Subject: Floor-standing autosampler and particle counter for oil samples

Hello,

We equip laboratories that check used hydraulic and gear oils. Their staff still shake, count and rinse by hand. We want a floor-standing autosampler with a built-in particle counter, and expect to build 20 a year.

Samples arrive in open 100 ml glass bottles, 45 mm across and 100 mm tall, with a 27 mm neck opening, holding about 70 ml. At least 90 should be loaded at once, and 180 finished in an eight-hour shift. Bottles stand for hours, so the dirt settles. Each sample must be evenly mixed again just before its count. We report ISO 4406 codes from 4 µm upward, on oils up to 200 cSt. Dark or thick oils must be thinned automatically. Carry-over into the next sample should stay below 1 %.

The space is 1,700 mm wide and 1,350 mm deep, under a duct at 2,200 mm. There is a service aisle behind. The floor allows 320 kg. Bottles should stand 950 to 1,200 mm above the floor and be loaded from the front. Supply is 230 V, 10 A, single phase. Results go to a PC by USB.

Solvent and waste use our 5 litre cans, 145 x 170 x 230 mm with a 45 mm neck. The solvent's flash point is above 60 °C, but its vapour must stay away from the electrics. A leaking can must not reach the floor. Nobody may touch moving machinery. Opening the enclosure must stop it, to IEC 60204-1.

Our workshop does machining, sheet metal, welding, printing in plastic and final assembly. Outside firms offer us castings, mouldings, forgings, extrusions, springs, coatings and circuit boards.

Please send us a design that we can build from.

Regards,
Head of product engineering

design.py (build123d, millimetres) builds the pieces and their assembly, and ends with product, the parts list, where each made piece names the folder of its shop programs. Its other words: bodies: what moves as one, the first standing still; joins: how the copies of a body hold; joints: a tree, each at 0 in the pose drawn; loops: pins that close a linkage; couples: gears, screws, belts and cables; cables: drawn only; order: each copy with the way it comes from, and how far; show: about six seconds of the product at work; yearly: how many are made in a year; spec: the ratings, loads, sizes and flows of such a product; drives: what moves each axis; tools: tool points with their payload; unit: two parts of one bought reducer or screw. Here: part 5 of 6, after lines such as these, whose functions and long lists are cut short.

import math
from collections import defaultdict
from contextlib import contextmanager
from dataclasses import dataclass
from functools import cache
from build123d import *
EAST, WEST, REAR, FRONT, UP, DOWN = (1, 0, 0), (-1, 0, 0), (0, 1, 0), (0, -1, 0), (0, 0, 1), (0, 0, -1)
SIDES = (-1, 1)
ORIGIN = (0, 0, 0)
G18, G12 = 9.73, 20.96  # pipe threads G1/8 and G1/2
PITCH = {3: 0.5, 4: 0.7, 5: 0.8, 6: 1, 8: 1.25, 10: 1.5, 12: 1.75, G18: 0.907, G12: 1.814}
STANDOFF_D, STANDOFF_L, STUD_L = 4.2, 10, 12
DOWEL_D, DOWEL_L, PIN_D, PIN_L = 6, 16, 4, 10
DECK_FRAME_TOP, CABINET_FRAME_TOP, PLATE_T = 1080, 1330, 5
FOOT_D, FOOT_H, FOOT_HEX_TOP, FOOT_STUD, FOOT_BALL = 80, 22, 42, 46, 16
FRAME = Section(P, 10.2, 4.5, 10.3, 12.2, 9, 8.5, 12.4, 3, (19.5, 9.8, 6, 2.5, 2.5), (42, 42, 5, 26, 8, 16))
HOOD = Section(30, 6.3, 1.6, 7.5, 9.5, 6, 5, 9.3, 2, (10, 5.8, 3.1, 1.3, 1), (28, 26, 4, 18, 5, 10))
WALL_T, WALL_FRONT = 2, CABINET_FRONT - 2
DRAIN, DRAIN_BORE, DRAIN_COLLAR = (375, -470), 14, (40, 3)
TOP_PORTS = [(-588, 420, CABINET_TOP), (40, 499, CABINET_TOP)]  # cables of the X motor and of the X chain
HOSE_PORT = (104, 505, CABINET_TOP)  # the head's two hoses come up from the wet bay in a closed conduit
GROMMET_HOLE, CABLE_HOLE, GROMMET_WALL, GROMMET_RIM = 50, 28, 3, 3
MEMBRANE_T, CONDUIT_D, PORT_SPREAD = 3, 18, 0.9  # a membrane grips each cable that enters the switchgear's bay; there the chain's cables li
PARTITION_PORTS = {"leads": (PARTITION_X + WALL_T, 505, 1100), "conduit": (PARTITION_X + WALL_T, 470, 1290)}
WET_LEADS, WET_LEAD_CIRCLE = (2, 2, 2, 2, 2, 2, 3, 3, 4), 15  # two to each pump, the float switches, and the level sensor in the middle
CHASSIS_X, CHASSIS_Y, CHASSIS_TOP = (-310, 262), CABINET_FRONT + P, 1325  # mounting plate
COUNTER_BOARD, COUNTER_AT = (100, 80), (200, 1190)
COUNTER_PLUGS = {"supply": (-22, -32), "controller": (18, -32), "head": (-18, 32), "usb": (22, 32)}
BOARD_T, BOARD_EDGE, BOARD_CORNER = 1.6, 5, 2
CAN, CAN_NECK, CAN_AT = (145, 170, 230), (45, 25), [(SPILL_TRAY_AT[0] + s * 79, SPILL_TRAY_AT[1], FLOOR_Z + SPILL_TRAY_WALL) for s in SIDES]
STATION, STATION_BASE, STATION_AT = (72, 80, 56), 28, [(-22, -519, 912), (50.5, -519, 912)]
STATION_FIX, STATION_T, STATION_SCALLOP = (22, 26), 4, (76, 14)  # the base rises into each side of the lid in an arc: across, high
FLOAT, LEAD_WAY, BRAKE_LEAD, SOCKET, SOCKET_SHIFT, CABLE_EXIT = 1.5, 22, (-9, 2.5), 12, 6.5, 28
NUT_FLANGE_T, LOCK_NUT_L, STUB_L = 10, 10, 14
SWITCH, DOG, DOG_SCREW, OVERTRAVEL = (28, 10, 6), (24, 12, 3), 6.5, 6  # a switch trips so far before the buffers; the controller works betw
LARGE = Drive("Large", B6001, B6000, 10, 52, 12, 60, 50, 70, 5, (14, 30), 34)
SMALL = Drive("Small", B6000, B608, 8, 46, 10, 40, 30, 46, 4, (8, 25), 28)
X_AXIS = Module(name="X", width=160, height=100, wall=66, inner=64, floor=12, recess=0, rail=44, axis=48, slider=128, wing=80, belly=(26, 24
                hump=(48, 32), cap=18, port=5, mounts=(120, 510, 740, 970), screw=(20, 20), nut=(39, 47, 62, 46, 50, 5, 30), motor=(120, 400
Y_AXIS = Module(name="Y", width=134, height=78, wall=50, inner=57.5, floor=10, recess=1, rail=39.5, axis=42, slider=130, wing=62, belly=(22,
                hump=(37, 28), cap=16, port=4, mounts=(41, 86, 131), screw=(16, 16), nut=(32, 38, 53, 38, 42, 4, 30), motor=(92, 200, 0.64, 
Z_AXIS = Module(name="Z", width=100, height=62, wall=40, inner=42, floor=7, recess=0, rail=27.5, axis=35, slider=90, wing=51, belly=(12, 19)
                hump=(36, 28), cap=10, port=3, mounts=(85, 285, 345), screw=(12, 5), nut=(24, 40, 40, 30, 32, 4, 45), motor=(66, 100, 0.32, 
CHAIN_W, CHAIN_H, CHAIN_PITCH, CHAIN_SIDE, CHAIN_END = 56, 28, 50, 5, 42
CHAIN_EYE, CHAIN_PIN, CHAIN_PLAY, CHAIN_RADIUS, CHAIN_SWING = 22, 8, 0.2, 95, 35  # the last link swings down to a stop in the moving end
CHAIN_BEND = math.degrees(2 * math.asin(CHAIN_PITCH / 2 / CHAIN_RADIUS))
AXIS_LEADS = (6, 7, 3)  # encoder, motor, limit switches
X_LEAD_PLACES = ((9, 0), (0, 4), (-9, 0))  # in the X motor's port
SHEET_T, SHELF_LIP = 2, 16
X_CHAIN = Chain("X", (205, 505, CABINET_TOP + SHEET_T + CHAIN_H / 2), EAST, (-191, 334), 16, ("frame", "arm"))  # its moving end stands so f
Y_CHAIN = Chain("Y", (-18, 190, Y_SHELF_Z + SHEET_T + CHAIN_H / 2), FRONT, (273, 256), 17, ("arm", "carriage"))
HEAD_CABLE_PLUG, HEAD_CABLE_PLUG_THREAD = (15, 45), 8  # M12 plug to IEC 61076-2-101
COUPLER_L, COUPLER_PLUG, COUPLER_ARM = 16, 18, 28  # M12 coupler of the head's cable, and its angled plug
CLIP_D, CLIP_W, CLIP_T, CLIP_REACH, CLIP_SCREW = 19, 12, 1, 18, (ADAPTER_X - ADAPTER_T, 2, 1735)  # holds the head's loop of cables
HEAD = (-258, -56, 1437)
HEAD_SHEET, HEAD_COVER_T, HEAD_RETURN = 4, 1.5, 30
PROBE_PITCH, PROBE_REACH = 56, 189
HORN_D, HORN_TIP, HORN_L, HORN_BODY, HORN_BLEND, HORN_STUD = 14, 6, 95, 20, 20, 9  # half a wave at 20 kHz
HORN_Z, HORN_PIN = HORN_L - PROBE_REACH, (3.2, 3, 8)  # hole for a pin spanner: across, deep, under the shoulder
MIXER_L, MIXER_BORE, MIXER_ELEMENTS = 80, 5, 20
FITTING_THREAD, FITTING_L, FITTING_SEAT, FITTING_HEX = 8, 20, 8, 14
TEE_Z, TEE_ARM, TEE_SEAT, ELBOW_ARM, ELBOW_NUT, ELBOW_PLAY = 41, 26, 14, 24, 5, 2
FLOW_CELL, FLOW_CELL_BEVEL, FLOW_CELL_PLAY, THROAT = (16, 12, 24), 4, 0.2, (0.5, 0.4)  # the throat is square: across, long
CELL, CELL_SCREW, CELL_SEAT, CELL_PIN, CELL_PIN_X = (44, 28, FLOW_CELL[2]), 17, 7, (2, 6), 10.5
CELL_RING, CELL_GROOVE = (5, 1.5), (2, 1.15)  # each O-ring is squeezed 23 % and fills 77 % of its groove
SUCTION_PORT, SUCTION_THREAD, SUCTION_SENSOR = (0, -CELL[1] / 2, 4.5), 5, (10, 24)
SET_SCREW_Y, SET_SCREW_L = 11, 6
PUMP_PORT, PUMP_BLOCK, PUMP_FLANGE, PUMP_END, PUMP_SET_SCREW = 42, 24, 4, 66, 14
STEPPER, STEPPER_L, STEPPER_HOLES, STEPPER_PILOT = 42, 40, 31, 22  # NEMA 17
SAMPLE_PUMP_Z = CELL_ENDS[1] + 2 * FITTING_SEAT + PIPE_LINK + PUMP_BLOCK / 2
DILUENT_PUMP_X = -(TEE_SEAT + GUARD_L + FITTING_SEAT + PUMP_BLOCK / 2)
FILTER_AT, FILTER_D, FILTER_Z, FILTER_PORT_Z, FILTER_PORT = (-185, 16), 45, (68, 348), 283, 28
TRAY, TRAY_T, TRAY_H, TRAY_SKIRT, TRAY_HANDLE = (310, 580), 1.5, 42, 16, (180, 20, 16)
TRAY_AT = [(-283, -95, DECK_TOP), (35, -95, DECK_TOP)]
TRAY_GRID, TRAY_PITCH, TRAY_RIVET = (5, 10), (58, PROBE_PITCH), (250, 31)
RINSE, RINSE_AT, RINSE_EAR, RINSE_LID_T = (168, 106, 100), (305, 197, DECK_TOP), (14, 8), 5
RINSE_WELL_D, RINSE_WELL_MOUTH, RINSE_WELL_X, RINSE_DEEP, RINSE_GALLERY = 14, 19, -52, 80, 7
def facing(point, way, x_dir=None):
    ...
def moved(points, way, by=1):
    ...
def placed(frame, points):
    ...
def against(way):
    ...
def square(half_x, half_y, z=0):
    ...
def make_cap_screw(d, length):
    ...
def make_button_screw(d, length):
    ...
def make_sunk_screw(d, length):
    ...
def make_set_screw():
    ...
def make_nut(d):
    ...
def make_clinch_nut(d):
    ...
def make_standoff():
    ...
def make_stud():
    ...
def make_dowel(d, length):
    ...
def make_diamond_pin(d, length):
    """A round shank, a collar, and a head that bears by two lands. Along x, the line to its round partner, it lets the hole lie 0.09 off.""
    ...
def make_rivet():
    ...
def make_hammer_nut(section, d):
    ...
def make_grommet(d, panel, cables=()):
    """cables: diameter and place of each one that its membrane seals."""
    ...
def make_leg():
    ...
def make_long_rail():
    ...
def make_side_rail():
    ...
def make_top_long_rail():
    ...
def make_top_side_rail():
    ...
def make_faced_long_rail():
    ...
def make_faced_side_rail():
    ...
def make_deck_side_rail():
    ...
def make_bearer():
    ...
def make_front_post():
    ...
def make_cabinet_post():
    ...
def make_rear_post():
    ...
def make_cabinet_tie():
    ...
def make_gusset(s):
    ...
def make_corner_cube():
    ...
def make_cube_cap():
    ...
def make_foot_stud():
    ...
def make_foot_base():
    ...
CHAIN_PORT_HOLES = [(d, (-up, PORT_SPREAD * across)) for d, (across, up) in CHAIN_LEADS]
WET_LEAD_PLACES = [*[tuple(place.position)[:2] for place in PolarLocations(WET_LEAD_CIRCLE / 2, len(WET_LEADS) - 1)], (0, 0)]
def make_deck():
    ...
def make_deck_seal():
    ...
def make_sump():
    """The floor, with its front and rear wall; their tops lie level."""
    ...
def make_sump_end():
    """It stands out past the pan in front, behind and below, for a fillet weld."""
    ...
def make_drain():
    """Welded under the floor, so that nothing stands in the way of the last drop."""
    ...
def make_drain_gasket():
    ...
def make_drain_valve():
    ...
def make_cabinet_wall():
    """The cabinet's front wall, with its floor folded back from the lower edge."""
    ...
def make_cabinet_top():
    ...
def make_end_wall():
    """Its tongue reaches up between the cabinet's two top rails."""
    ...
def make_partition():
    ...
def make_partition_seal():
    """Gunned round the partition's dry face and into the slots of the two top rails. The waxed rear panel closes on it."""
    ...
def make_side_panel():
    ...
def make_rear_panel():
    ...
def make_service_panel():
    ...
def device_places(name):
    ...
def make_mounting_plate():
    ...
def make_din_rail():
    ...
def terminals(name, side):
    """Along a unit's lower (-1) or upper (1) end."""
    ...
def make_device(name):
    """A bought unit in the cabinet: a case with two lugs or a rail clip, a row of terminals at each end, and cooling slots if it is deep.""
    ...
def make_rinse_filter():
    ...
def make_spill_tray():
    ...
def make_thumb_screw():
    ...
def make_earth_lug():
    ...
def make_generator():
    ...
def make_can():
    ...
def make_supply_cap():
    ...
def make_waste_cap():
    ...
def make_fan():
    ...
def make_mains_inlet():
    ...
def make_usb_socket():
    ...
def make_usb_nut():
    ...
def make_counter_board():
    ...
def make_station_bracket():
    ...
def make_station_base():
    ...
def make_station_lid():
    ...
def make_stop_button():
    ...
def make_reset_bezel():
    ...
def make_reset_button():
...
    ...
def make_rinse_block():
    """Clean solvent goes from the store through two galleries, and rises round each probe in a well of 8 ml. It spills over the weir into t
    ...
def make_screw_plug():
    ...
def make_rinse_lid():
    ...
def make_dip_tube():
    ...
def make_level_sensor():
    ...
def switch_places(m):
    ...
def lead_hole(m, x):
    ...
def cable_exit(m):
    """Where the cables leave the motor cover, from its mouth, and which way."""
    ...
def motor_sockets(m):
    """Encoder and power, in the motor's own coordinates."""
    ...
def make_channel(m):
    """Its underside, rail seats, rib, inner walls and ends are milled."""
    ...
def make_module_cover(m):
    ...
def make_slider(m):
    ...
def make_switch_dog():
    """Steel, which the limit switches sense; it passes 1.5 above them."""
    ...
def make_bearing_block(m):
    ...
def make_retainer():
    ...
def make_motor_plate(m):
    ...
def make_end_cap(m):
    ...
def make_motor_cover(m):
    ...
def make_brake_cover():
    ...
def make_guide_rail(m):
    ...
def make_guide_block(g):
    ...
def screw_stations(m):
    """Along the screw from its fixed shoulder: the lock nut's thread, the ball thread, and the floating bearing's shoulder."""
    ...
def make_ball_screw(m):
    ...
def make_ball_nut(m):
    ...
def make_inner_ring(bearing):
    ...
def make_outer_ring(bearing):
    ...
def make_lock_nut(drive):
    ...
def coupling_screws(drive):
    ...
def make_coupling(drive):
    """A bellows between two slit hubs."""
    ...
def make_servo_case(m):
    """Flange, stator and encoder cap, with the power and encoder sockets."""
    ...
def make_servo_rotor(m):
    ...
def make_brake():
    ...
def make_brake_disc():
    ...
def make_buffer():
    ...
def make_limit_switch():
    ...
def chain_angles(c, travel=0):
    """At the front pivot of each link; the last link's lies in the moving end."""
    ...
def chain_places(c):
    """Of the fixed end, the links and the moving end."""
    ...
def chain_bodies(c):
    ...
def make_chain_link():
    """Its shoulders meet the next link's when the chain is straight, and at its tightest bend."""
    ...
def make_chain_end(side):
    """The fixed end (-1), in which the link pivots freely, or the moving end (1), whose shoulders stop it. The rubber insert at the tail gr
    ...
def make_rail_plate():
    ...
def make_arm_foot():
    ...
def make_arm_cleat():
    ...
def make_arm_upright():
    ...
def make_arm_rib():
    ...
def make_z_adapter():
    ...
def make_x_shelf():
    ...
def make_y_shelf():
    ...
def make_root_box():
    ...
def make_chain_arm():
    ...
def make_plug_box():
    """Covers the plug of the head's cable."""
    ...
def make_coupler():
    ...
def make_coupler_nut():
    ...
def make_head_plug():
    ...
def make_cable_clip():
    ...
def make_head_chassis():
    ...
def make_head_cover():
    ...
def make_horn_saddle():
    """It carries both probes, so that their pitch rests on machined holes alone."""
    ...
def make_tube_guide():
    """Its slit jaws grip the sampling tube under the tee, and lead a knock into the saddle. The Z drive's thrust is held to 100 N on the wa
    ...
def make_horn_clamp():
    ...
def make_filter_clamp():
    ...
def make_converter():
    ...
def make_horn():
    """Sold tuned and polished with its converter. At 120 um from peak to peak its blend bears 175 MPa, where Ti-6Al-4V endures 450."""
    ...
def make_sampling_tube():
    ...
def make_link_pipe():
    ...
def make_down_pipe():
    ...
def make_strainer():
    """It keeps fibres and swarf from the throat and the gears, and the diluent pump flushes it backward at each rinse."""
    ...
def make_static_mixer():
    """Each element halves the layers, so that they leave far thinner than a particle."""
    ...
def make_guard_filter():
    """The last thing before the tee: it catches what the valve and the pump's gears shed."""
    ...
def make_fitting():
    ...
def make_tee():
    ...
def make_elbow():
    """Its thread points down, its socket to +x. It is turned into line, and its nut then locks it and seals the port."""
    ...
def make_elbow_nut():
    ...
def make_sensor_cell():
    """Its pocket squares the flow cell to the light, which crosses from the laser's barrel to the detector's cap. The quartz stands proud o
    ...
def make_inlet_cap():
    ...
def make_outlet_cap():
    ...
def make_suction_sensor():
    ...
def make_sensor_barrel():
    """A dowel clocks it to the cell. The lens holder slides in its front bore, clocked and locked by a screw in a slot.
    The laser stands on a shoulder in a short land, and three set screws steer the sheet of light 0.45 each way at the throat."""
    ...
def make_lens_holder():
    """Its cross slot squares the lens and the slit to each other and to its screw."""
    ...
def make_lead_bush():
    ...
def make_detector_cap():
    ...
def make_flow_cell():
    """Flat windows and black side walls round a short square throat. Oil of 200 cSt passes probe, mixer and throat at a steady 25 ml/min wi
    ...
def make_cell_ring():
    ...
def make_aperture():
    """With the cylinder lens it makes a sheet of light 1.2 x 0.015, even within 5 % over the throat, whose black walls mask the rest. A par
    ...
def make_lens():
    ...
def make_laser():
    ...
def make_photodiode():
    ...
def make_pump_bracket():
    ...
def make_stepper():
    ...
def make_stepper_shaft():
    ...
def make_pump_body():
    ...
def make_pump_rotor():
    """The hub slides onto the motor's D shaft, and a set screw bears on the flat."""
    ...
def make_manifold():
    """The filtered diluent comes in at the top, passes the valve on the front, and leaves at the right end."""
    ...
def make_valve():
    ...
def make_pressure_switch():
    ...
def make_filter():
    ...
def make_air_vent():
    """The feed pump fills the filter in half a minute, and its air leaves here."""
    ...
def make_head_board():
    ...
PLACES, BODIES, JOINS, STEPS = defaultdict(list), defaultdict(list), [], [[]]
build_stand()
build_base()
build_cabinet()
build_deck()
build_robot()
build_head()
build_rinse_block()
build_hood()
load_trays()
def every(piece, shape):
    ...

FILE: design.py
if __name__ == "__main__":
    assembly = Compound(children=[
        *every("Leg", make_leg()),  # Leg
        *every("Side rail", make_side_rail()),  # Side rail
        *every("Long rail", make_long_rail()),  # Long rail
        *every("Gusset 45", make_gusset(FRAME)),  # Gusset 45
        *every("Corner cube", make_corner_cube()),  # Corner cube
        *every("Top side rail", make_top_side_rail()),  # Top side rail
        *every("Top long rail", make_top_long_rail()),  # Top long rail
        *every("Cube cap", make_cube_cap()),  # Cube cap
        *every("Foot nut", make_nut(12)),  # Foot nut
        *every("Foot stud", make_foot_stud()),  # Foot stud
        *every("Foot base", make_foot_base()),  # Foot base
        *every("Faced side rail", make_faced_side_rail()),  # Faced side rail
        *every("Rear post", make_rear_post()),  # Rear post
        *every("Cabinet post", make_cabinet_post()),  # Cabinet post
        *every("Side panel", make_side_panel()),  # Side panel
        *every("Cabinet tie", make_cabinet_tie()),  # Cabinet tie
        *every("Cabinet wall", make_cabinet_wall()),  # Cabinet wall
        *every("Stud", make_stud()),  # Stud
        *every("Earth lug", make_earth_lug()),  # Earth lug
        *every("Wall screw", make_button_screw(5, 12)),  # Wall screw
        *every("Wall grommet", make_grommet(GROMMET_HOLE, WALL_T)),  # Wall grommet
        *every("Membrane grommet", make_grommet(CABLE_HOLE, WALL_T)),  # Membrane grommet
        *every("End wall", make_end_wall()),  # End wall
        *every("Partition", make_partition()),  # Partition
        *every("Lead grommet", make_grommet(CABLE_HOLE, WALL_T, list(zip(WET_LEADS, WET_LEAD_PLACES)))),  # Lead grommet
        *every("Partition grommet", make_grommet(CABLE_HOLE, WALL_T, [(CONDUIT_D, (0, 0))])),  # Partition grommet
        *every("Partition seal", make_partition_seal()),  # Partition seal
        *every("Mounting plate", make_mounting_plate()),  # Mounting plate
        *every("Standoff", make_standoff()),  # Standoff
        *every("DIN rail", make_din_rail()),  # DIN rail
        *every("Breaker", make_device("Breaker")),  # Breaker
        *every("Contactor", make_device("Contactor")),  # Contactor
        *every("Safety relay", make_device("Safety relay")),  # Safety relay
        *every("Terminal block", make_device("Terminal block")),  # Terminal block
        *every("Servo drive", make_device("Servo drive")),  # Servo drive
        *every("Motion controller", make_device("Motion controller")),  # Motion controller
        *every("Mains filter", make_device("Mains filter")),  # Mains filter
        *every("Power supply", make_device("Power supply")),  # Power supply
        *every("Rinse pump", make_device("Rinse pump")),  # Rinse pump
        *every("Feed pump", make_device("Feed pump")),  # Feed pump
        *every("Rinse filter", make_rinse_filter()),  # Rinse filter
        *every("Spill tray", make_spill_tray()),  # Spill tray
        *every("Counter board", make_counter_board()),  # Counter board
        *every("Ultrasonic generator", make_generator()),  # Ultrasonic generator
        *every("Can", make_can()),  # Can
        *every("Supply cap", make_supply_cap()),  # Supply cap
        *every("Waste cap", make_waste_cap()),  # Waste cap
        *every("Rear panel", make_rear_panel()),  # Rear panel
        *every("Fan", make_fan()),  # Fan
        *every("Mains inlet", make_mains_inlet()),  # Mains inlet
        *every("USB socket", make_usb_socket()),  # USB socket
        *every("USB nut", make_usb_nut()),  # USB nut
        *every("Service panel", make_service_panel()),  # Service panel
        *every("Thumb screw", make_thumb_screw()),  # Thumb screw
        *every("Short sill", make_short_sill()),  # Short sill
        *every("Rear sill", make_rear_sill()),  # Rear sill
        *every("Cabinet top", make_cabinet_top()),  # Cabinet top
        *every("Motor grommet", make_grommet(GROMMET_HOLE, PLATE_T, list(zip(AXIS_LEADS, X_LEAD_PLACES)))),  # Motor grommet
        *every("Top grommet", make_grommet(GROMMET_HOLE, PLATE_T, CHAIN_PORT_HOLES)),  # Top grommet
        *every("Conduit grommet", make_grommet(CABLE_HOLE, PLATE_T, [(CONDUIT_D, (0, 0))])),  # Conduit grommet
        *every("X shelf", make_x_shelf()),  # X shelf
        *every("Faced long rail", make_faced_long_rail()),  # Faced long rail
        *every("Front post", make_front_post()),  # Front post
        *every("Station bracket", make_station_bracket()),  # Station bracket
        *every("Stop base", make_station_base()),  # Stop base
        *every("Stop lid", make_station_lid()),  # Stop lid
        *every("Stop button", make_stop_button()),  # Stop button
        *every("Reset base", make_station_base()),  # Reset base
        *every("Reset lid", make_station_lid()),  # Reset lid
        *every("Reset bezel", make_reset_bezel()),  # Reset bezel
        *every("Reset button", make_reset_button()),  # Reset button
        *every("Gland", make_gland()),  # Gland
        *every("Deck side rail", make_deck_side_rail()),  # Deck side rail
        *every("Bearer", make_bearer()),  # Bearer
        *every("Sump", make_sump()),  # Sump
        *every("Sump end", make_sump_end()),  # Sump end
        *every("Drain", make_drain()),  # Drain
        *every("Drain gasket", make_drain_gasket()),  # Drain gasket
        *every("Drain valve", make_drain_valve()),  # Drain valve
        *every("Side sill", make_side_sill()),  # Side sill
        *every("Deck", make_deck()),  # Deck
        *every("Deck seal", make_deck_seal()),  # Deck seal
        *every("Tray guide", make_tray_guide()),  # Tray guide
        *every("Lower track", make_lower_track()),  # Lower track
        *every("Door switch", make_door_switch()),  # Door switch
        *every("Rail plate", make_rail_plate()),  # Rail plate
        *every("X channel", make_channel(X_AXIS)),  # X channel
        *every("X rail", make_guide_rail(X_AXIS)),  # X rail
        *every("X block", make_guide_block(X_AXIS.guide)),  # X block
        *every("Limit switch", make_limit_switch()),  # Limit switch
        *every("X slider", make_slider(X_AXIS)),  # X slider
        *every("Switch dog", make_switch_dog()),  # Switch dog
        *every("X ball screw", make_ball_screw(X_AXIS)),  # X ball screw
        *every("X ball nut", make_ball_nut(X_AXIS)),  # X ball nut
        *every("X bearing block", make_bearing_block(X_AXIS)),  # X bearing block
        *every("Buffer", make_buffer()),  # Buffer
        *every("Large fixed bearing inner ring", make_inner_ring(LARGE.fixed)),  # Large fixed bearing inner ring
        *every("Large fixed bearing outer ring", make_outer_ring(LARGE.fixed)),  # Large fixed bearing outer ring
        *every("Retainer", make_retainer()),  # Retainer
        *every("Large lock nut", make_lock_nut(LARGE)),  # Large lock nut
        *every("Large coupling", make_coupling(LARGE)),  # Large coupling
        *every("X motor plate", make_motor_plate(X_AXIS)),  # X motor plate
        *every("X motor rotor", make_servo_rotor(X_AXIS)),  # X motor rotor
        *every("X motor", make_servo_case(X_AXIS)),  # X motor
        *every("X motor cover", make_motor_cover(X_AXIS)),  # X motor cover
        *every("Large floating bearing inner ring", make_inner_ring(LARGE.floating)),  # Large floating bearing inner ring
        *every("Large floating bearing outer ring", make_outer_ring(LARGE.floating)),  # Large floating bearing outer ring
        *every("X end cap", make_end_cap(X_AXIS)),  # X end cap
        *every("X cover", make_module_cover(X_AXIS)),  # X cover
        *every("Dowel", make_dowel(DOWEL_D, DOWEL_L)),  # Dowel
        *every("End pin", make_dowel(PIN_D, PIN_L)),  # End pin
        *every("Diamond dowel", make_diamond_pin(DOWEL_D, DOWEL_L)),  # Diamond dowel
        *every("Diamond pin", make_diamond_pin(PIN_D, PIN_L)),  # Diamond pin
        *every("Arm foot", make_arm_foot()),  # Arm foot
        *every("Arm cleat", make_arm_cleat()),  # Arm cleat
        *every("Arm upright", make_arm_upright()),  # Arm upright
        *every("Arm rib", make_arm_rib()),  # Arm rib
        *every("Y channel", make_channel(Y_AXIS)),  # Y channel
        *every("Y rail", make_guide_rail(Y_AXIS)),  # Y rail
        *every("Y block", make_guide_block(Y_AXIS.guide)),  # Y block
        *every("Y slider", make_slider(Y_AXIS)),  # Y slider
        *every("Y ball screw", make_ball_screw(Y_AXIS)),  # Y ball screw
        *every("Y ball nut", make_ball_nut(Y_AXIS)),  # Y ball nut
        *every("Y bearing block", make_bearing_block(Y_AXIS)),  # Y bearing block
        *every("Y motor plate", make_motor_plate(Y_AXIS)),  # Y motor plate
        *every("Y motor rotor", make_servo_rotor(Y_AXIS)),  # Y motor rotor
        *every("Y motor", make_servo_case(Y_AXIS)),  # Y motor
        *every("Y motor cover", make_motor_cover(Y_AXIS)),  # Y motor cover
        *every("Y end cap", make_end_cap(Y_AXIS)),  # Y end cap
        *every("Y cover", make_module_cover(Y_AXIS)),  # Y cover
        *every("Y shelf", make_y_shelf()),  # Y shelf
        *every("Root box", make_root_box()),  # Root box
        *every("Z adapter", make_z_adapter()),  # Z adapter
        *every("Chain arm", make_chain_arm()),  # Chain arm
        *every("Arm grommet", make_grommet(CABLE_HOLE, SHEET_T)),  # Arm grommet
        *every("Plug box", make_plug_box()),  # Plug box
        *every("Cable coupler", make_coupler()),  # Cable coupler
        *every("Coupler nut", make_coupler_nut()),  # Coupler nut
        *every("Head plug", make_head_plug()),  # Head plug
        *every("Cable clip", make_cable_clip()),  # Cable clip
        *every("Z channel", make_channel(Z_AXIS)),  # Z channel
        *every("Z rail", make_guide_rail(Z_AXIS)),  # Z rail
        *every("Z block", make_guide_block(Z_AXIS.guide)),  # Z block
        *every("Z slider", make_slider(Z_AXIS)),  # Z slider
        *every("Z ball screw", make_ball_screw(Z_AXIS)),  # Z ball screw
        *every("Z ball nut", make_ball_nut(Z_AXIS)),  # Z ball nut
        *every("Z bearing block", make_bearing_block(Z_AXIS)),  # Z bearing block
        *every("Small fixed bearing inner ring", make_inner_ring(SMALL.fixed)),  # Small fixed bearing inner ring
        *every("Small fixed bearing outer ring", make_outer_ring(SMALL.fixed)),  # Small fixed bearing outer ring
        *every("Small lock nut", make_lock_nut(SMALL)),  # Small lock nut
        *every("Small coupling", make_coupling(SMALL)),  # Small coupling
        *every("Z motor plate", make_motor_plate(Z_AXIS)),  # Z motor plate
        *every("Z motor rotor", make_servo_rotor(Z_AXIS)),  # Z motor rotor
        *every("Z motor", make_servo_case(Z_AXIS)),  # Z motor
        *every("Z motor cover", make_motor_cover(Z_AXIS)),  # Z motor cover
        *every("Small floating bearing inner ring", make_inner_ring(SMALL.floating)),  # Small floating bearing inner ring
        *every("Small floating bearing outer ring", make_outer_ring(SMALL.floating)),  # Small floating bearing outer ring
        *every("Z end cap", make_end_cap(Z_AXIS)),  # Z end cap
        *every("Brake disc", make_brake_disc()),  # Brake disc
        *every("Brake", make_brake()),  # Brake
        *every("Brake cover", make_brake_cover()),  # Brake cover
        *every("Z cover", make_module_cover(Z_AXIS)),  # Z cover
        *every("Fixed chain end", make_chain_end(-1)),  # Fixed chain end
        *every("Moving chain end", make_chain_end(1)),  # Moving chain end
        *every("Chain link", make_chain_link()),  # Chain link
        *every("Head chassis", make_head_chassis()),  # Head chassis
        *every("Head grommet", make_grommet(CABLE_HOLE, HEAD_SHEET)),  # Head grommet
        *every("Horn saddle", make_horn_saddle()),  # Horn saddle
        *every("Tube guide", make_tube_guide()),  # Tube guide
        *every("Head board", make_head_board()),  # Head board
        *every("Filter clamp", make_filter_clamp()),  # Filter clamp
        *every("Tee", make_tee()),  # Tee
        *every("Sampling tube", make_sampling_tube()),  # Sampling tube
        *every("Strainer", make_strainer()),  # Strainer
        *every("Static mixer", make_static_mixer()),  # Static mixer
        *every("Guard filter", make_guard_filter()),  # Guard filter
        *every("Sensor cell", make_sensor_cell()),  # Sensor cell
        *every("Inlet cap", make_inlet_cap()),  # Inlet cap
        *every("Outlet cap", make_outlet_cap()),  # Outlet cap
        *every("Suction sensor", make_suction_sensor()),  # Suction sensor
        *every("Cell pin", make_dowel(*CELL_PIN)),  # Cell pin
        *every("Fitting", make_fitting()),  # Fitting
        *every("Flow cell", make_flow_cell()),  # Flow cell
        *every("Cell ring", make_cell_ring()),  # Cell ring
        *every("Aperture", make_aperture()),  # Aperture
        *every("Sensor barrel", make_sensor_barrel()),  # Sensor barrel
        *every("Lens holder", make_lens_holder()),  # Lens holder
        *every("Lens", make_lens()),  # Lens
        *every("Laser", make_laser()),  # Laser
        *every("Lead bush", make_lead_bush()),  # Lead bush
        *every("Detector cap", make_detector_cap()),  # Detector cap
        *every("Set screw", make_set_screw()),  # Set screw
        *every("Photodiode", make_photodiode()),  # Photodiode
        *every("Link pipe", make_link_pipe()),  # Link pipe
        *every("Pump bracket", make_pump_bracket()),  # Pump bracket
        *every("Stepper shaft", make_stepper_shaft()),  # Stepper shaft
        *every("Stepper", make_stepper()),  # Stepper
        *every("Pump rotor", make_pump_rotor()),  # Pump rotor
        *every("Pump body", make_pump_body()),  # Pump body
        *every("Manifold", make_manifold()),  # Manifold
        *every("Pressure switch", make_pressure_switch()),  # Pressure switch
        *every("Valve", make_valve()),  # Valve
        *every("Down pipe", make_down_pipe()),  # Down pipe
        *every("Filter", make_filter()),  # Filter
        *every("Air vent", make_air_vent()),  # Air vent
        *every("Elbow", make_elbow()),  # Elbow
        *every("Elbow nut", make_elbow_nut()),  # Elbow nut
        *every("Converter", make_converter()),  # Converter
        *every("Horn clamp", make_horn_clamp()),  # Horn clamp
        *every("Horn", make_horn()),  # Horn
        *every("Head cover", make_head_cover()),  # Head cover
        *every("Tray stop", make_tray_stop()),  # Tray stop
        *every("Rinse block", make_rinse_block()),  # Rinse block
        *every("Screw plug", make_screw_plug()),  # Screw plug
        *every("Rinse lid", make_rinse_lid()),  # Rinse lid
        *every("Dip tube", make_dip_tube()),  # Dip tube
        *every("Level sensor", make_level_sensor()),  # Level sensor
        *every("Hood mid post", make_hood_mid_post()),  # Hood mid post
        *every("Hood rear post", make_hood_rear_post()),  # Hood rear post
        *every("Hood mullion", make_hood_mullion()),  # Hood mullion
        *every("Hood front post", make_hood_front_post()),  # Hood front post
        *every("Gusset 30", make_gusset(HOOD)),  # Gusset 30
        *every("Side pane", make_side_pane()),  # Side pane
        *every("Small pane", make_small_pane()),  # Small pane
        *every("Rear pane", make_rear_pane()),  # Rear pane
        *every("Door", make_door()),  # Door
        *every("Door magnet", make_door_magnet()),  # Door magnet
        *every("Hood long rail", make_hood_long_rail()),  # Hood long rail
        *every("Hood side rail", make_hood_side_rail()),  # Hood side rail
        *every("Roof bar", make_roof_bar()),  # Roof bar
        *every("Roof pane", make_roof_pane()),  # Roof pane
        *every("Corner cover", make_corner_cover()),  # Corner cover
        *every("Upper track", make_upper_track()),  # Upper track
        *every("Screw cap", make_screw_cap()),  # Screw cap
        *every("Post cap", make_post_cap()),  # Post cap
        *every("Tray base", make_tray_base()),  # Tray base
        *every("Tray top", make_tray_top()),  # Tray top
        *every("Rivet", make_rivet()),  # Rivet
        *every("Bottle", make_bottle()),  # Bottle
        *every("Oil", make_oil()),  # Oil
        *every("Button screw M3x8", make_button_screw(3, 8)),  # Button screw M3x8
        *every("Button screw M3x35", make_button_screw(3, 35)),  # Button screw M3x35
        *every("Button screw M4x6", make_button_screw(4, 6)),  # Button screw M4x6
        *every("Button screw M4x8", make_button_screw(4, 8)),  # Button screw M4x8
        *every("Button screw M4x10", make_button_screw(4, 10)),  # Button screw M4x10
        *every("Button screw M4x30", make_button_screw(4, 30)),  # Button screw M4x30
        *every("Button screw M5x10", make_button_screw(5, 10)),  # Button screw M5x10
        *every("Button screw M5x12", make_button_screw(5, 12)),  # Button screw M5x12
        *every("Button screw M5x20", make_button_screw(5, 20)),  # Button screw M5x20
        *every("Button screw M6x30", make_button_screw(6, 30)),  # Button screw M6x30
        *every("Button screw M10x25", make_button_screw(10, 25)),  # Button screw M10x25
        *every("Cap screw M3x8", make_cap_screw(3, 8)),  # Cap screw M3x8
        *every("Cap screw M3x10", make_cap_screw(3, 10)),  # Cap screw M3x10
        *every("Cap screw M3x16", make_cap_screw(3, 16)),  # Cap screw M3x16
        *every("Cap screw M3x20", make_cap_screw(3, 20)),  # Cap screw M3x20
        *every("Cap screw M3x25", make_cap_screw(3, 25)),  # Cap screw M3x25
        *every("Cap screw M3x30", make_cap_screw(3, 30)),  # Cap screw M3x30
        *every("Cap screw M4x8", make_cap_screw(4, 8)),  # Cap screw M4x8
        *every("Cap screw M4x12", make_cap_screw(4, 12)),  # Cap screw M4x12
        *every("Cap screw M4x16", make_cap_screw(4, 16)),  # Cap screw M4x16
        *every("Cap screw M4x20", make_cap_screw(4, 20)),  # Cap screw M4x20
        *every("Cap screw M4x40", make_cap_screw(4, 40)),  # Cap screw M4x40
        *every("Cap screw M4x50", make_cap_screw(4, 50)),  # Cap screw M4x50
        *every("Cap screw M5x10", make_cap_screw(5, 10)),  # Cap screw M5x10
        *every("Cap screw M5x16", make_cap_screw(5, 16)),  # Cap screw M5x16
        *every("Cap screw M5x20", make_cap_screw(5, 20)),  # Cap screw M5x20
        *every("Cap screw M5x25", make_cap_screw(5, 25)),  # Cap screw M5x25
        *every("Cap screw M5x55", make_cap_screw(5, 55)),  # Cap screw M5x55
        *every("Cap screw M6x20", make_cap_screw(6, 20)),  # Cap screw M6x20
        *every("Cap screw M6x25", make_cap_screw(6, 25)),  # Cap screw M6x25
        *every("Cap screw M8x16", make_cap_screw(8, 16)),  # Cap screw M8x16
        *every("Cap screw M8x40", make_cap_screw(8, 40)),  # Cap screw M8x40
        *every("Clinch nut M3", make_clinch_nut(3)),  # Clinch nut M3
        *every("Clinch nut M4", make_clinch_nut(4)),  # Clinch nut M4
        *every("Clinch nut M5", make_clinch_nut(5)),  # Clinch nut M5
        *every("Hammer nut 30 M5", make_hammer_nut(HOOD, 5)),  # Hammer nut 30 M5
        *every("Hammer nut 45 M5", make_hammer_nut(FRAME, 5)),  # Hammer nut 45 M5
        *every("Hammer nut 45 M6", make_hammer_nut(FRAME, 6)),  # Hammer nut 45 M6
        *every("Hammer nut 45 M8", make_hammer_nut(FRAME, 8)),  # Hammer nut 45 M8
        *every("Sprung nut 45 M5", make_hammer_nut(FRAME, 5)),  # Sprung nut 45 M5
        *every("Nut M3", make_nut(3)),  # Nut M3
        *every("Nut M4", make_nut(4)),  # Nut M4
        *every("Sunk screw M3x8", make_sunk_screw(3, 8)),  # Sunk screw M3x8
        *every("Sunk screw M3x10", make_sunk_screw(3, 10)),  # Sunk screw M3x10
        *every("Sunk screw M4x12", make_sunk_screw(4, 12)),  # Sunk screw M4x12
        *every("Sunk screw M4x16", make_sunk_screw(4, 16)),  # Sunk screw M4x16
        *every("Sunk screw M5x12", make_sunk_screw(5, 12)),  # Sunk screw M5x12
        *every("Sunk screw M5x16", make_sunk_screw(5, 16)),  # Sunk screw M5x16
        *every("Sunk screw M5x20", make_sunk_screw(5, 20)),  # Sunk screw M5x20
    ])


def made(folder, material, finish, **more):
    return {"folder": folder, "material": material, "finish": finish, **more}


def unit(name, material, finish, grams, threads=()):
    return {"bought": name, "material": material, "finish": finish, "grams": grams, **({"threads": list(threads)} if threads else {})}


def thread(male, d, start, way, length, pitch=None):
    return {"male": male, "d": d, "pitch": pitch or PITCH[d], "from": list(start), "to": list(moved([start], way, length)[0])}


def folder(name):
    return name.lower().replace(" ", "_")


ANODISED, LIGHT_GREY, BLUISH = "anodised aluminium", "#d9dce0 paint", "clear #a9c0ec"
PIECES = {}
for material, finish, names in (
    ("aluminium 6063-T6", ANODISED, ["Leg", "Long rail", "Side rail", "Top long rail", "Top side rail", "Faced long rail", "Faced side rail", "Deck side rail", "Bearer", "Front post", "Cabinet post", "Rear post",
                                     "Cabinet tie", "Hood front post", "Hood mid post", "Hood rear post", "Hood mullion", "Hood long rail", "Hood side rail", "Roof bar", "Side sill", "Short sill", "Rear sill",
                                     "Lower track", "Upper track", "Tray guide", *[f"{n} {piece}" for n in "XYZ" for piece in ("channel", "cover")]]),
    ("aluminium 6061-T6", ANODISED, ["Rail plate", "Arm foot", "Arm upright", "Arm rib", "Z adapter", "Tray stop", "Horn saddle", "Horn clamp", "Tube guide", "Rinse lid", "Manifold",
                                     *[f"{n} {piece}" for n in "XYZ" for piece in ("slider", "bearing block", "motor plate", "end cap")]]),
    ("aluminium 6061-T6", "black anodised aluminium", ["Sensor cell", "Sensor barrel", "Lens holder", "Detector cap"]),
    ("aluminium 5052-H32", ANODISED, ["X shelf", "Y shelf", "Root box", "Chain arm", "Head chassis", "Tray base", "Tray top", "Station bracket", "Arm cleat"]),
    ("aluminium 5052-H32", "#aab2bd paint", ["Head cover"]),
    ("aluminium 5052-H32", LIGHT_GREY, ["Deck", "Cabinet top"]),
    ("steel DC01", LIGHT_GREY, ["Cabinet wall", "Rear panel", "Service panel"]),
    ("mild steel S235", "zinc steel", ["Switch dog"]),
    ("galvanised steel DX51D", "zinc steel", ["Mounting plate", "End wall", "Partition"]),
    ("stainless steel 304", "stainless steel", ["Sump", "Sump end", "Pump bracket", "Retainer"]),
    ("stainless steel 316", "stainless steel", ["Sampling tube", "Link pipe", "Down pipe", "Dip tube", "Inlet cap", "Outlet cap"]),
    ("acrylic", BLUISH, ["Door", "Side pane"]),
    ("acrylic", "clear", ["Small pane", "Rear pane", "Roof pane", "Corner cover"]),
    ("ABS", "#b9bfc4 plastic", ["Side panel"]),
    ("PA12", "#d6d3d4 plastic", ["X motor cover", "Y motor cover", "Z motor cover", "Plug box"]),
    ("PA12", "#96969c plastic", ["Brake cover"]),
    ("acetal (POM)", "#3f4650 plastic", ["Rinse block"]),
    ("acetal (POM)", "#1d6a2a plastic", ["Filter clamp"]),
    ("FR4", "green", ["Head board", "Counter board"]),
):
    PIECES.update({name: made(folder(name), material, finish) for name in names})

for name in PLACES:
    kind, _, size = name.rpartition(" ")
    if standard := {"Cap screw": "ISO4762", "Button screw": "ISO7380", "Sunk screw": "ISO10642", "Nut": "ISO4032", "Clinch nut": "CLINCH"}.get(kind):
        PIECES[name] = {"bought": f"{standard} {size}", "finish": "zinc steel"}

for s, slot, sizes, grams in ((FRAME, 10, (5, 6, 8), 7), (HOOD, 6, (5,), 1.2)):
    for d in sizes:
        PIECES[f"Hammer nut {s.side} M{d}"] = unit(f"serrated hammer nut for profile, slot {slot}, M{d}, steel", "mild steel", "zinc steel", grams, [thread(False, d, (0, 0, s.nut[3]), DOWN, s.nut[2] + s.nut[3])])
PIECES["Sprung nut 45 M5"] = {**PIECES["Hammer nut 45 M5"], "bought": "hammer nut with a spring that keeps it in place, slot 10, M5, steel"}

for m in (X_AXIS, Y_AXIS, Z_AXIS):
    n, g, (d, lead), (length, watts, torque, grams) = m.name, m.guide, m.screw, m.motor
    lock, (start, end), _ = screw_stations(m)
    guide = f"profile rail and carriage {g.name}, with long-term lubrication units, {m.rail_length:g} long"
    screw = f"ball screw and nut {d} x {lead}, thread {end - start:g} long, with long-term lubrication units, ends machined to order"
    servo = f"AC servo motor 230 V {watts} W, {torque} N m, 3000 rpm, {m.drive.flange} flange, absolute encoder 17 bit"
    PIECES.update({
        f"{n} rail": unit(guide, "bearing steel", "ground steel", round(g.grams[0] * m.rail_length / 1000)),
        f"{n} block": unit(guide, "bearing steel", "ground steel", g.grams[1], [thread(False, g.thread, p, DOWN, g.holes[2]) for p in square(g.holes[0] / 2, g.holes[1] / 2, g.top)]),
        f"{n} ball screw": unit(screw, "bearing steel", "bright steel", round(0.0057 * d * d * m.length), [thread(True, m.drive.fixed[0], (0, 0, lock[0]), UP, lock[1] - lock[0], 1)]),
        f"{n} ball nut": unit(screw, "bearing steel", "grey steel", round(0.0058 * m.nut[0] ** 2 * m.nut[1])),
        f"{n} motor": unit(servo, "aluminium", "black paint", round(0.75 * grams)),
        f"{n} motor rotor": unit(servo, "steel", "ground steel", round(0.25 * grams)),
    })

for drive, fixed, floating, grams in ((LARGE, "angular contact bearing 7001, 12 x 28 x 8", "BEARING 6000", 55), (SMALL, "angular contact bearing 7000, 10 x 26 x 8", "BEARING 608", 32)):
    PIECES.update({
        f"{drive.name} fixed bearing inner ring": unit(fixed, "bearing steel", "ground steel", 6),
        f"{drive.name} fixed bearing outer ring": unit(fixed, "bearing steel", "ground steel", 16),
        f"{drive.name} floating bearing inner ring": {"bought": floating},
        f"{drive.name} floating bearing outer ring": {"bought": floating},
        f"{drive.name} lock nut": unit(f"self-locking bearing nut M{drive.fixed[0]} x 1", "steel", "blackened steel", drive.fixed[0], [thread(False, drive.fixed[0], ORIGIN, DOWN, LOCK_NUT_L, 1)]),
        f"{drive.name} coupling": unit(f"bellows coupling with clamp hubs, bores {drive.shaft[0]} and {drive.stub}", "aluminium", "aluminium", grams,
                                       [thread(False, 3, (x, -0.5, z), FRONT, 7) for x, _, z in coupling_screws(drive)]),
    })

STOP, RESET = "emergency stop station 72 x 80, 38 mm head, 2 NC, 24 V", "push-button station 72 x 80, black button, 1 NO, 24 V"
STATION_THREADS = [thread(False, 4, (s * STATION_FIX[0], s * STATION_FIX[1], 0), UP, 8) for s in SIDES] + [thread(False, 20, (0, STATION[1] / 2, STATION_BASE / 2), FRONT, 3, 1.5)]
PORT_THREAD, CAP_THREAD = [thread(True, G18, ORIGIN, DOWN, FITTING_THREAD)], [thread(False, CAN_NECK[0], ORIGIN, DOWN, 16, 4)]
STEPPER_NAME, PUMP_NAME = "NEMA stepper motor 17, 42 x 40, D shaft 5, 0.42 N m, 24 V, winding for 1 A", "internal gear metering pump head with 2 bar relief valve, pulse-free, 0.1 ml a turn, G1/8"
CHAIN_NAME, SAMPLE = f"energy chain 46 x 22 inside, pitch {CHAIN_PITCH}, bend radius {CHAIN_RADIUS}, end brackets with strain relief", "sample bottle 100 ml, filled with oil"
BRAKE_NAME, FOOT_NAME = "spring-applied brake with friction plate, 0.5 N m, 24 V 7 W, D bore 6, 46 x 25", "levelling foot M12 x 46, base 80, 500 kg"
ELBOW_NAME, ELBOW_THREAD = "positionable compression elbow 6 mm, G1/8 with lock nut, washer and FKM O-ring", FITTING_THREAD + ELBOW_NUT + ELBOW_PLAY
PIECES.update({
    "Gusset 45": unit("die-cast gusset 42 x 42 for profile 45, slot 10", "aluminium", "aluminium", 52),
    "Gusset 30": unit("die-cast gusset 28 x 28 for profile 30, slot 6", "aluminium", "aluminium", 16),
    "Corner cube": unit("cubic connector for profile 45, three ways", "aluminium", "aluminium", 160),
    "Cube cap": unit("cover cap 19 for cubic connector", "PA6", "#b4b7bc plastic", 1),
    "Post cap": unit("end cap for profile 30 x 30", "PA6", "black plastic", 2),
    "Screw cap": unit("cover cap 11 for a counterbore", "PA6", "#c3c6ca plastic", 0.3),
    "Wall screw": {"bought": "ISO7380 M5x12", "finish": LIGHT_GREY},
    "Foot stud": unit(FOOT_NAME, "steel", "zinc steel", 85, [thread(True, 12, (0, 0, FOOT_HEX_TOP), UP, FOOT_STUD)]),
    "Foot base": unit(FOOT_NAME, "PA6", "#23262c plastic", 60),
    "Foot nut": {"bought": "ISO4035 M12", "finish": "zinc steel"},
    "Standoff": {"bought": f"STANDOFF M3x{STANDOFF_L}"},
    "Stud": {"bought": f"STUD M4x{STUD_L}"},
    "Dowel": {"bought": f"ISO2338 {DOWEL_D}x{DOWEL_L}"},
    "End pin": {"bought": f"ISO2338 {PIN_D}x{PIN_L}"},
    "Diamond dowel": unit(f"diamond locating pin {DOWEL_D} x {DOWEL_L} with collar, press-in shank p6, hardened and ground", "steel", "ground steel", 2.8),
    "Diamond pin": unit(f"diamond locating pin {PIN_D} x {PIN_L} with collar, press-in shank p6, hardened and ground", "steel", "ground steel", 0.8),
    "Cell pin": {"bought": f"ISO2338 {CELL_PIN[0]}x{CELL_PIN[1]}"},
    "Set screw": {"bought": f"ISO4026 M3x{SET_SCREW_L}", "finish": "stainless steel"},
    "Door magnet": unit("neodymium block magnet 20 x 5 x 5, N42, magnetised along its length", "steel", "nickel", 3.8),
    "Rivet": {"bought": f"RIVET 3x{2 * TRAY_T:g}", "finish": "aluminium"},
    "Wall grommet": unit("rubber grommet for a 50 mm hole, 2 mm panel", "rubber", "black rubber", 5),
    "Top grommet": unit("cable entry membrane for a 50 mm hole, 5 mm panel, pierced for nine cables, FKM", "rubber", "black rubber", 14),
    "Motor grommet": unit("cable entry membrane for a 50 mm hole, 5 mm panel, pierced for three cables, FKM", "rubber", "black rubber", 15),
    "Lead grommet": unit("cable entry membrane for a 28 mm hole, 2 mm panel, pierced for nine leads, FKM", "rubber", "black rubber", 4),
    "Partition grommet": unit("sealing grommet for a 28 mm hole, 2 mm panel, conduit 18, FKM", "rubber", "black rubber", 3),
    "Partition seal": unit("fluorosilicone sealant, solvent-proof, gunned bead", "rubber", "grey rubber", 60),
    "Membrane grommet": unit("membrane grommet for a 28 mm hole, 2 mm panel, FKM", "rubber", "black rubber", 2),
    "Conduit grommet": unit("sealing grommet for a 28 mm hole, 5 mm panel, conduit 18, FKM", "rubber", "black rubber", 4),
    "Arm grommet": unit("rubber grommet for a 28 mm hole, 2 mm panel", "rubber", "black rubber", 2),
    "Head grommet": unit("rubber grommet for a 28 mm hole, 4 mm panel", "rubber", "black rubber", 3),
    "Cable clip": unit("P-clip 19 for an M4 screw, nylon", "PA6", "black plastic", 2),
    "Cable coupler": unit("M12 bulkhead coupler, 5 poles, 4 A, with angled plug", "brass", "nickel", 35, [thread(True, 12, ORIGIN, DOWN, COUPLER_L, 1)]),
    "Coupler nut": unit("panel nut M12 x 1", "brass", "nickel", 4, [thread(False, 12, ORIGIN, UP, 4, 1)]),
    "Head plug": unit("M12 cable plug, straight, 5 poles, 4 A", "PA6", "black plastic", 14, [thread(False, 12, ORIGIN, UP, HEAD_CABLE_PLUG_THREAD, 1)]),
    "Drain gasket": unit("flat gasket 34 x 21 x 2, FKM", "rubber", "black rubber", 2),
    "DIN rail": unit("top-hat rail 35 x 7.5, EN 60715, 300 long", "steel", "zinc steel", 105),
    "Door switch": unit("magnetic door switch 24 V, two reed contacts that close at 6 mT, 30 x 8 x 8", "PBT", "black plastic", 4),
    "Lead bush": unit("rubber cable bush for a 4.5 mm hole", "rubber", "black rubber", 0.1),
    "Drain": unit("weld-on nipple G1/2 with collar", "stainless steel 304", "stainless steel", 48, [thread(True, G12, (0, 0, -DRAIN_COLLAR[1]), DOWN, 16)]),
    "Deck seal": unit("self-adhesive corner seal 6 x 6, FKM", "rubber", "#c9ccd0 rubber", 45),
    "Drain valve": unit("drain valve G1/2, push to open", "PP", "white plastic", 70, [thread(False, G12, ORIGIN, DOWN, 18)]),
    "Servo drive": unit("AC servo drive 100 to 240 V, 400 W, 2.8 A, 8.5 A peak, 24 V logic, quick-stop input, safe torque off, dynamic brake, brake output", "aluminium", "#30343a paint", 900),
    "Motion controller": unit("motion controller, 3 axes, 16 inputs, 8 outputs, 24 V 8 W", "ABS", "grey plastic", 380),
    "Mains filter": unit("mains filter 250 V 10 A", "steel", "zinc steel", 250),
    "Breaker": unit("circuit breaker, 2 poles, C10, 230 V, with DIN rail clip", "PA6", "white plastic", 220),
    "Power supply": unit("switch-mode supply 24 V 150 W, 6.5 A, with fixing lugs", "aluminium", "aluminium", 480),
    "Contactor": unit("contactor 9 A, 3 poles, coil 24 V, with DIN rail clip", "PA6", "grey plastic", 300),
    "Safety relay": unit("safety relay, two channels, instant contacts and contacts delayed 0.3 s, 24 V, with DIN rail clip", "PA6", "yellow plastic", 320),
    "Terminal block": unit("terminal block 8 ways with earth, 250 V 20 A, with DIN rail clip", "PA6", "grey plastic", 150),
    "Rinse pump": unit("diaphragm pump 24 V 12 W, PTFE, 0.6 l/min, brushless, with potted live parts and leads", "PP", "black plastic", 420),
    "Feed pump": unit("diaphragm pump 24 V 12 W, PTFE, 0.6 l/min, self-priming, with bypass valve set to 0.5 bar, brushless, with potted live parts and leads", "PP", "black plastic", 440),
    "Earth lug": unit("tinned cable lug M4, 2.5 mm2", "copper", "tin", 1),
    "Ultrasonic generator": unit("ultrasonic generator 100 to 240 V, 130 W, 20 kHz", "steel", "#8d939b paint", 3200),
    "Can": unit("can 5 l", "HDPE", "white plastic", 330, [thread(True, CAN_NECK[0], (0, 0, CAN[2] + CAN_NECK[1]), DOWN, 18, 4)]),

    "Supply cap": unit("safety cap 45 with air inlet valve, two quick couplings on dip tubes, and low-level float switch 24 V with potted reed contact and lead", "PP", "blue plastic", 55, CAP_THREAD),
    "Waste cap": unit("safety cap 45 with carbon exhaust filter, two quick couplings, and high-level float switch 24 V with potted reed contact and lead", "PP", "blue plastic", 50, CAP_THREAD),
    "Spill tray": unit("tapered spill tray 370 x 240 x 140", "HDPE", "black plastic", 630),
    "Rinse filter": unit("capsule filter 0.45 um, PTFE, for 6 mm hose, with fixing lugs", "PP", "white plastic", 70),
    "Thumb screw": unit("captive knurled screw M5 x 12", "stainless steel", "stainless steel", 11, [thread(True, 5, ORIGIN, DOWN, 12)]),
    "Fan": unit("axial fan 80 x 80 x 25, 24 V 2 W", "PBT", "black plastic", 75),
    "Mains inlet": unit("flanged mains inlet module C14 with switch and fuse, 250 V 10 A", "PA6", "black plastic", 30),
    "USB socket": unit("USB-B panel socket M22", "PA6", "black plastic", 14, [thread(True, 22, ORIGIN, DOWN, 14, 1)]),
    "USB nut": unit("panel nut M22 x 1", "PA6", "black plastic", 2, [thread(False, 22, ORIGIN, UP, 5, 1)]),
    "Stop base": unit(STOP, "PC", "#565b63 plastic", 60, STATION_THREADS),
    "Stop lid": unit(STOP, "PC", "#e0a80f plastic", 50),
    "Stop button": unit(STOP, "PA6", "#e04a32 plastic", 50),
    "Reset base": unit(RESET, "PC", "#565b63 plastic", 60, STATION_THREADS),
    "Reset lid": unit(RESET, "PC", "#d5d7da plastic", 50),
    "Reset bezel": unit(RESET, "PA6", "chrome", 20),
    "Reset button": unit(RESET, "PA6", "black plastic", 5),
    "Gland": unit("cable gland M20 x 1.5, cable 7 mm, nylon", "PA6", "grey plastic", 12, [thread(True, 20, ORIGIN, DOWN, 8, 1.5)]),
    "Buffer": unit("polyurethane rubber buffer 15 x 20, 90 Shore A, with stud M4", "rubber", "black rubber", 5, [thread(True, 4, ORIGIN, DOWN, 5)]),
    "Limit switch": unit("flat inductive proximity switch 24 V, range 3 mm, 28 x 10 x 6", "PBT", "yellow plastic", 4),
    "Brake": unit(BRAKE_NAME, "steel", "zinc steel", 200),
    "Brake disc": unit(BRAKE_NAME, "steel", "blackened steel", 16),
    "Chain link": unit(CHAIN_NAME, "PA6", "#1e2126 plastic", 14),
    "Fixed chain end": unit(CHAIN_NAME, "PA6", "#1e2126 plastic", 20),
    "Moving chain end": unit(CHAIN_NAME, "PA6", "#1e2126 plastic", 20),
    "Converter": unit("ultrasonic converter 20 kHz 130 W, 32 mm body, long nose with M6", "aluminium", "stainless steel", 420, [thread(False, 6, (0, 0, HORN_Z), UP, HORN_STUD + 2)]),
    "Horn": unit("ultrasonic probe 20 kHz, tip 6 mm, Ti-6Al-4V, tuned and polished, stud M6", "titanium grade 5", "titanium", 26, [thread(True, 6, ORIGIN, UP, HORN_STUD)]),
    "Fitting": unit("compression fitting 6 mm, G1/8 with captive PTFE seal", "stainless steel", "stainless steel", 20, PORT_THREAD),
    "Tee": unit("compression tee 6 mm", "stainless steel", "stainless steel", 55),
    "Screw plug": unit("screw plug G1/8 with captive PTFE seal", "stainless steel", "stainless steel", 7, PORT_THREAD),
    "Elbow": unit(ELBOW_NAME, "stainless steel", "stainless steel", 46, [thread(True, G18, (0, 0, -ELBOW_ARM - FITTING_THREAD), UP, ELBOW_THREAD)]),
    "Elbow nut": unit(ELBOW_NAME, "stainless steel", "stainless steel", 4, [thread(False, G18, (0, 0, -ELBOW_ARM), UP, ELBOW_NUT)]),
    "Static mixer": unit(f"static mixer tube 6 mm, {MIXER_ELEMENTS} helical elements", "stainless steel 316", "stainless steel", 7),
    "Strainer": unit("push-in thimble strainer for a 4.5 mm seat, mesh 0.25 mm", "stainless steel 316", "stainless steel", 0.2),
    "Guard filter": unit("all-welded in-line filter 1 um with 6 mm tube ends", "stainless steel 316", "stainless steel", 35),
    "Suction sensor": unit("pressure transducer 0 to 4 bar absolute, 3.3 V, M5 with captive PTFE seal", "stainless steel 316", "stainless steel", 12, [thread(True, SUCTION_THREAD, ORIGIN, DOWN, 4.5)]),
    "Air vent": unit("automatic float air vent, G1/8 with captive PTFE seal", "stainless steel", "stainless steel", 30, PORT_THREAD),
    "Flow cell": unit("quartz flow cell 16 x 12 x 24, flat windows, black side walls, throat 0.5 x 0.5, ends lapped", "glass", "clear", 8),
    "Cell ring": {"bought": f"ORING {CELL_RING[0]}x{CELL_RING[1]}", "material": "rubber FKM", "finish": "black rubber"},
    "Aperture": unit("slit aperture 1.2 x 0.7 in a plate 8 x 6 x 0.5", "stainless steel", "blackened steel", 0.2),
    "Lens": unit("plano-convex cylinder lens 8 x 6 x 3, focal length 15", "glass", "clear", 0.4),
    "Laser": unit("laser diode module 670 nm, 5 mW in a beam of 3 x 1, with power input, 5 V 0.2 W, 8 x 13", "brass", "brass", 4),
    "Photodiode": unit("silicon photodiode TO-5", "steel", "nickel", 1.5),
    "Stepper": unit(STEPPER_NAME, "steel", "black paint", 275, [thread(False, 3, p, UP, 4.5) for p in square(STEPPER_HOLES / 2, STEPPER_HOLES / 2, SHEET_T)]),
    "Stepper shaft": unit(STEPPER_NAME, "stainless steel", "ground steel", 8),
    "Pump body": unit(PUMP_NAME, "PPS", "#3a3a3a plastic", 55, [thread(False, G18, (s * PUMP_BLOCK / 2, 0, -PUMP_PORT), (-s, 0, 0), FITTING_THREAD + 0.5) for s in SIDES]),
    "Pump rotor": unit(PUMP_NAME, "stainless steel", "stainless steel", 28, [thread(False, 3, (8, 0, -PUMP_SET_SCREW), WEST, 6)]),
    "Valve": unit("2/2 solenoid valve 24 V 4 W for a manifold, FFKM seals", "stainless steel", "black plastic", 80),
    "Pressure switch": unit("pressure switch 24 V, 0.2 bar, G1/8 with captive PTFE seal", "stainless steel", "stainless steel", 45, PORT_THREAD),
    "Filter": unit("in-line filter 0.45 um with housing and vent port, G1/8", "aluminium", "aluminium", 480,
                   [*[thread(False, G18, (s * FILTER_PORT, 0, FILTER_PORT_Z), (-s, 0, 0), 9) for s in SIDES], thread(False, G18, (0, 0, FILTER_Z[1]), DOWN, FITTING_THREAD)]),
    "Level sensor": unit("level sensor 24 V, G1/8, with potted live parts and lead", "stainless steel", "stainless steel", 70, PORT_THREAD),
    "Bottle": {**unit(SAMPLE, "glass", "clear", 50), "prop": True},
    "Oil": {**unit(SAMPLE, "oil", "#a8102c plastic", 60), "prop": True},
})


def slide(m, frame, way, on, moves, **more):
    """An axis and the hinge of its screw."""
    name, point = m.name.lower(), placed(frame, [(m.centre, 0, m.axis)])[0]
    travel = [-m.travel[0], m.travel[1]] if m is X_AXIS else [-m.travel[1], m.travel[0]]
    return [{"name": name, "type": "slide", "on": on, "moves": moves, "at": point, "axis": way, "range": travel, **more},
            {"name": f"{name} screw", "type": "hinge", "on": on, "moves": f"{name} screw", "at": point, "axis": way}]


def thrust(m):
    return 2 * math.pi * 0.9 * m.motor[2] * 1000 / m.screw[1]


def chain_axis(c):
    return tuple(Vector(c.way).cross(Vector(UP)))


def chain_hinges(c):
    """Each link hangs on the next, and the last on the moving end."""
    bodies, limits = chain_bodies(c), [*[CHAIN_BEND] * (c.links - 1), CHAIN_SWING]
    hinges = [{"name": name, "type": "hinge", "on": on, "moves": name, "at": tuple(place.position), "axis": against(chain_axis(c)), "range": [-angle, limit - angle], "limp": True}
              for name, on, place, angle, limit in zip(bodies[1:], bodies[2:], chain_places(c)[2:], chain_angles(c), limits)]
    return hinges[::-1]


def pose(x, y):
    """The two level axes, and the chains' links as they then lie."""
    values = {"x": x, "y": y}
    for c, travel in ((X_CHAIN, x), (Y_CHAIN, -y)):
        values.update({name: round(a - b, 5) for name, a, b in zip(chain_bodies(c)[1:], chain_angles(c, travel), chain_angles(c))})
    return values


def traverse(start, end, seconds):
    """A move that speeds up and slows down, in steps over which the chains roll smoothly."""
    count = math.ceil(max(abs(b - a) for a, b in zip(start, end)) / 12)
    shares = [(1 - math.cos(math.pi * (k + 1) / count)) / 2 for k in range(count)]
    return [{"move": pose(*[round(a + (b - a) * share, 2) for a, b in zip(start, end)]), "seconds": seconds / count, "steady": True} for share in shares]


def over(x, y):
    """The X and Y that bring the sampling tube over a point."""
    return x - HEAD[0], y - HEAD[1]


def bottle(tray, column, row):
    return over(*moved(bottle_places(), TRAY_AT[tray])[column * TRAY_GRID[1] + row][:2])


AT_SAMPLE, AT_RINSE = bottle(0, 1, 1), over(RINSE_AT[0] + RINSE_WELL_X, RINSE_AT[1] + PROBE_PITCH / 2)

# The oil's way from the probe's tip to the sample pump, and the diluent's from the filter to its pump
FLOWS = [{"of": fluid, "bar": bar, "in": moved([HEAD], inlet)[0], "out": moved([HEAD], outlet)[0], "bore": bore} for fluid, bar, inlet, outlet, bore in (
    ("oil", 3, (0, 0, 2 - PROBE_REACH), (0, 0, SAMPLE_PUMP_Z - PUMP_BLOCK / 2), THROAT[0]),
    ("solvent", 3, (FILTER_AT[0] + FILTER_PORT, FILTER_AT[1], FILTER_PORT_Z), (DILUENT_PUMP_X - PUMP_BLOCK / 2, 0, TEE_Z), 2),
)]

WIRING_Y, LOOM_Z = 505, 1268  # the plane and the height in which cables cross the cabinet
CLIP_AT = (CLIP_SCREW[0] - CLIP_D / 2 - 1.5 * CLIP_T, CLIP_SCREW[1] + CLIP_REACH, CLIP_SCREW[2])
LOOP_Z, LOOP_BACK = 1540, 32  # the bottom of the head's loop, and how far it hangs behind the head
BLACK, GREY, HOSE, EARTH = "black rubber", "grey plastic", "#dfe8f2 plastic", "#9ab52a plastic"
CABLES = []


def run(body, *corners, radius=22):
    """A way along straight lines, with rounded corners."""
    points = [Vector(p) for p in corners]
    ways = [(b - a).normalized() for a, b in zip(points, points[1:])]
    through = [(points[0], ways[0])]
    for before, point, after, come, go in zip(points, points[1:], points[2:], ways, ways[1:]):
        reach = radius * math.tan(math.radians(come.get_angle(go)) / 2)
        through += [(point - come * min(reach, 0.49 * (point - before).length), come), (point + go * min(reach, 0.49 * (after - point).length), go)] if reach > 1 else [(point, go)]
    return [[body, tuple(p), tuple(w)] for p, w in [*through, (points[-1], ways[-1])]]


def loom(body, corners, side, lane, radius=30):
    """One cable's way in a bundle. lane: its offset toward side."""
    points, side = [Vector(p) for p in corners], Vector(side)
    ways = [(b - a).normalized() for a, b in zip(points, points[1:])]
    offset = side * lane[0] + ways[0].cross(side) * lane[1]
    shifted = [points[0] + offset]
    for point, come, go in zip(points[1:], ways, ways[1:]):
        mitre = offset - come * (offset.dot(go) / (1 + come.dot(go)))
        shifted.append(point + mitre)
        offset = mitre - go * mitre.dot(go)
    return run(body, *shifted, points[-1] + offset, radius=radius)


def in_chain(c, lane):
    middles = [-CHAIN_END - 2, *[CHAIN_PITCH / 2] * c.links, CHAIN_END / 2, CHAIN_END + 2]
    bodies, places = chain_bodies(c), chain_places(c)
    return [[body, placed(place, [(x, *lane)])[0], tuple(place.x_axis.direction)] for body, place, x in zip([*bodies, bodies[-1]], [*places, places[-1]], middles)]


def backward(way):
    return [[body, point, against(heading)] for body, point, heading in reversed(way)]


def cable(d, finish, *ways):
    CABLES.append({"d": d, "finish": finish, "through": sum(ways, [])})


def terminal(name, side, k, copy=0):
    return placed(device_places(name)[copy], terminals(name, side))[k]


def counter_plug(name):
    return placed(facing((COUNTER_AT[0], CHASSIS_Y + STANDOFF_L, COUNTER_AT[1]), REAR, WEST), [(*COUNTER_PLUGS[name], BOARD_T)])[0]


def lifted(point):
    """Out of a terminal into the plane of the wiring; the cables take turns in five layers."""
    return [point, (point[0], WIRING_Y - 8 + 4 * (len(CABLES) % 5), point[2])]


def wire(d, finish, start, end, *between):
    cable(d, finish, run("frame", *lifted(start), *between, *lifted(end)[::-1], radius=4 * d))


def in_module(frame, body, *corners, radius=18):
    return run(body, *placed(frame, corners), radius=radius)


def out_of_motor(m, frame, body, k):
    """From the encoder socket (0), the power socket (1) or the limit switches (2) to the outside of the motor cover."""
    (x, y, z), way = cable_exit(m)
    if k < 2:
        side, up, along = motor_sockets(m)[k]
        start = (along - m.drive.plate, side - 1, m.axis + up)
        end = (x - m.drive.plate - 12, *start[1:]) if way == WEST else (*start[:2], -12)
        return in_module(frame, body, moved([start], way, SOCKET / 2)[0], end)
    near, hole = switch_places(m)[0], lead_hole(m, 0)
    floor = [(near[0] - SWITCH[0] / 2, 0, m.rib + 3), (m.drive.gap - 14, 0, m.rib + 3), (14, *hole[1:]), (-m.drive.plate - 16, *hole[1:])]
    mouth = [(x - m.drive.plate + 16, y - 9, z), (x - m.drive.plate - 12, y - 9, z)] if way == WEST else [(x - m.drive.plate, y - 9, hole[2]), (x - m.drive.plate, y - 9, -12)]
    return in_module(frame, body, *floor, *mouth, radius=10)


def up_to_arm(start, lane):
    """From the cabinet through its top and the X chain."""
    (x, y, z), (tail_x, tail_y, tail_z) = TOP_PORTS[1], moved([X_CHAIN.start], WEST, CHAIN_END)[0]
    rise = loom("frame", [(x, y, LOOM_Z + 32), (x, y, z + 62), (x + 45, tail_y, z + 62), (tail_x - 28, tail_y, tail_z), (tail_x - 6, tail_y, tail_z)], REAR, (PORT_SPREAD * lane[0], lane[1]), 24)
    return run("frame", *start, (*rise[0][1][:2], LOOM_Z), rise[0][1])[:-1] + rise[:-1] + in_chain(X_CHAIN, lane)


def conduit():
    """From the wet bay through the partition and the top. It falls from the top, then runs level to the wet bay."""
    (x, y, z), (wall_x, wall_y, wall_z) = HOSE_PORT, PARTITION_PORTS["conduit"]
    return [(wall_x + 30, wall_y, wall_z), (wall_x - 40, wall_y, wall_z), (x + 60, wall_y + 10, wall_z), (x, y - 8, wall_z), (x, y, z - 14), (x, y, z + 4)]


def hose_to_arm(start, lane, side):
    """From a can through the conduit and the X chain."""
    way, (tail_x, tail_y, tail_z) = loom("frame", conduit(), UP, (0, 3.2 * side), 36), moved([X_CHAIN.start], (-CHAIN_END, *lane))[0]
    mouth, (x, y, z) = way[0][1], way[-1][1]
    top = run("frame", (x, y, z), (x, y, z + 34), (tail_x - 16, tail_y, tail_z), (tail_x - 2, tail_y, tail_z), radius=18)
    return run("frame", *start, (start[-1][0], mouth[1], LOOM_Z - 8), moved([mouth], EAST, 44)[0], mouth)[:-1] + way + top[1:-1] + in_chain(X_CHAIN, lane)


def up_to_carriage(way, lane):
    """On from the X chain over the arm's root and through the Y chain."""
    (x, y, z), (tail_x, tail_y, tail_z) = chain_places(X_CHAIN)[-1].position, Y_CHAIN.start
    root = [(x - CHAIN_END - 6, y, z), (x - 96, y, z), (x - 96, y - 60, z + 20), (tail_x - 12, 370, z + 24), (tail_x, 330, z - 20), (tail_x, 330, tail_z), (tail_x, tail_y + CHAIN_END + 8, tail_z)]
    return way + loom("arm", root, REAR, lane)[1:-1] + in_chain(Y_CHAIN, (-lane[0], -lane[1]))
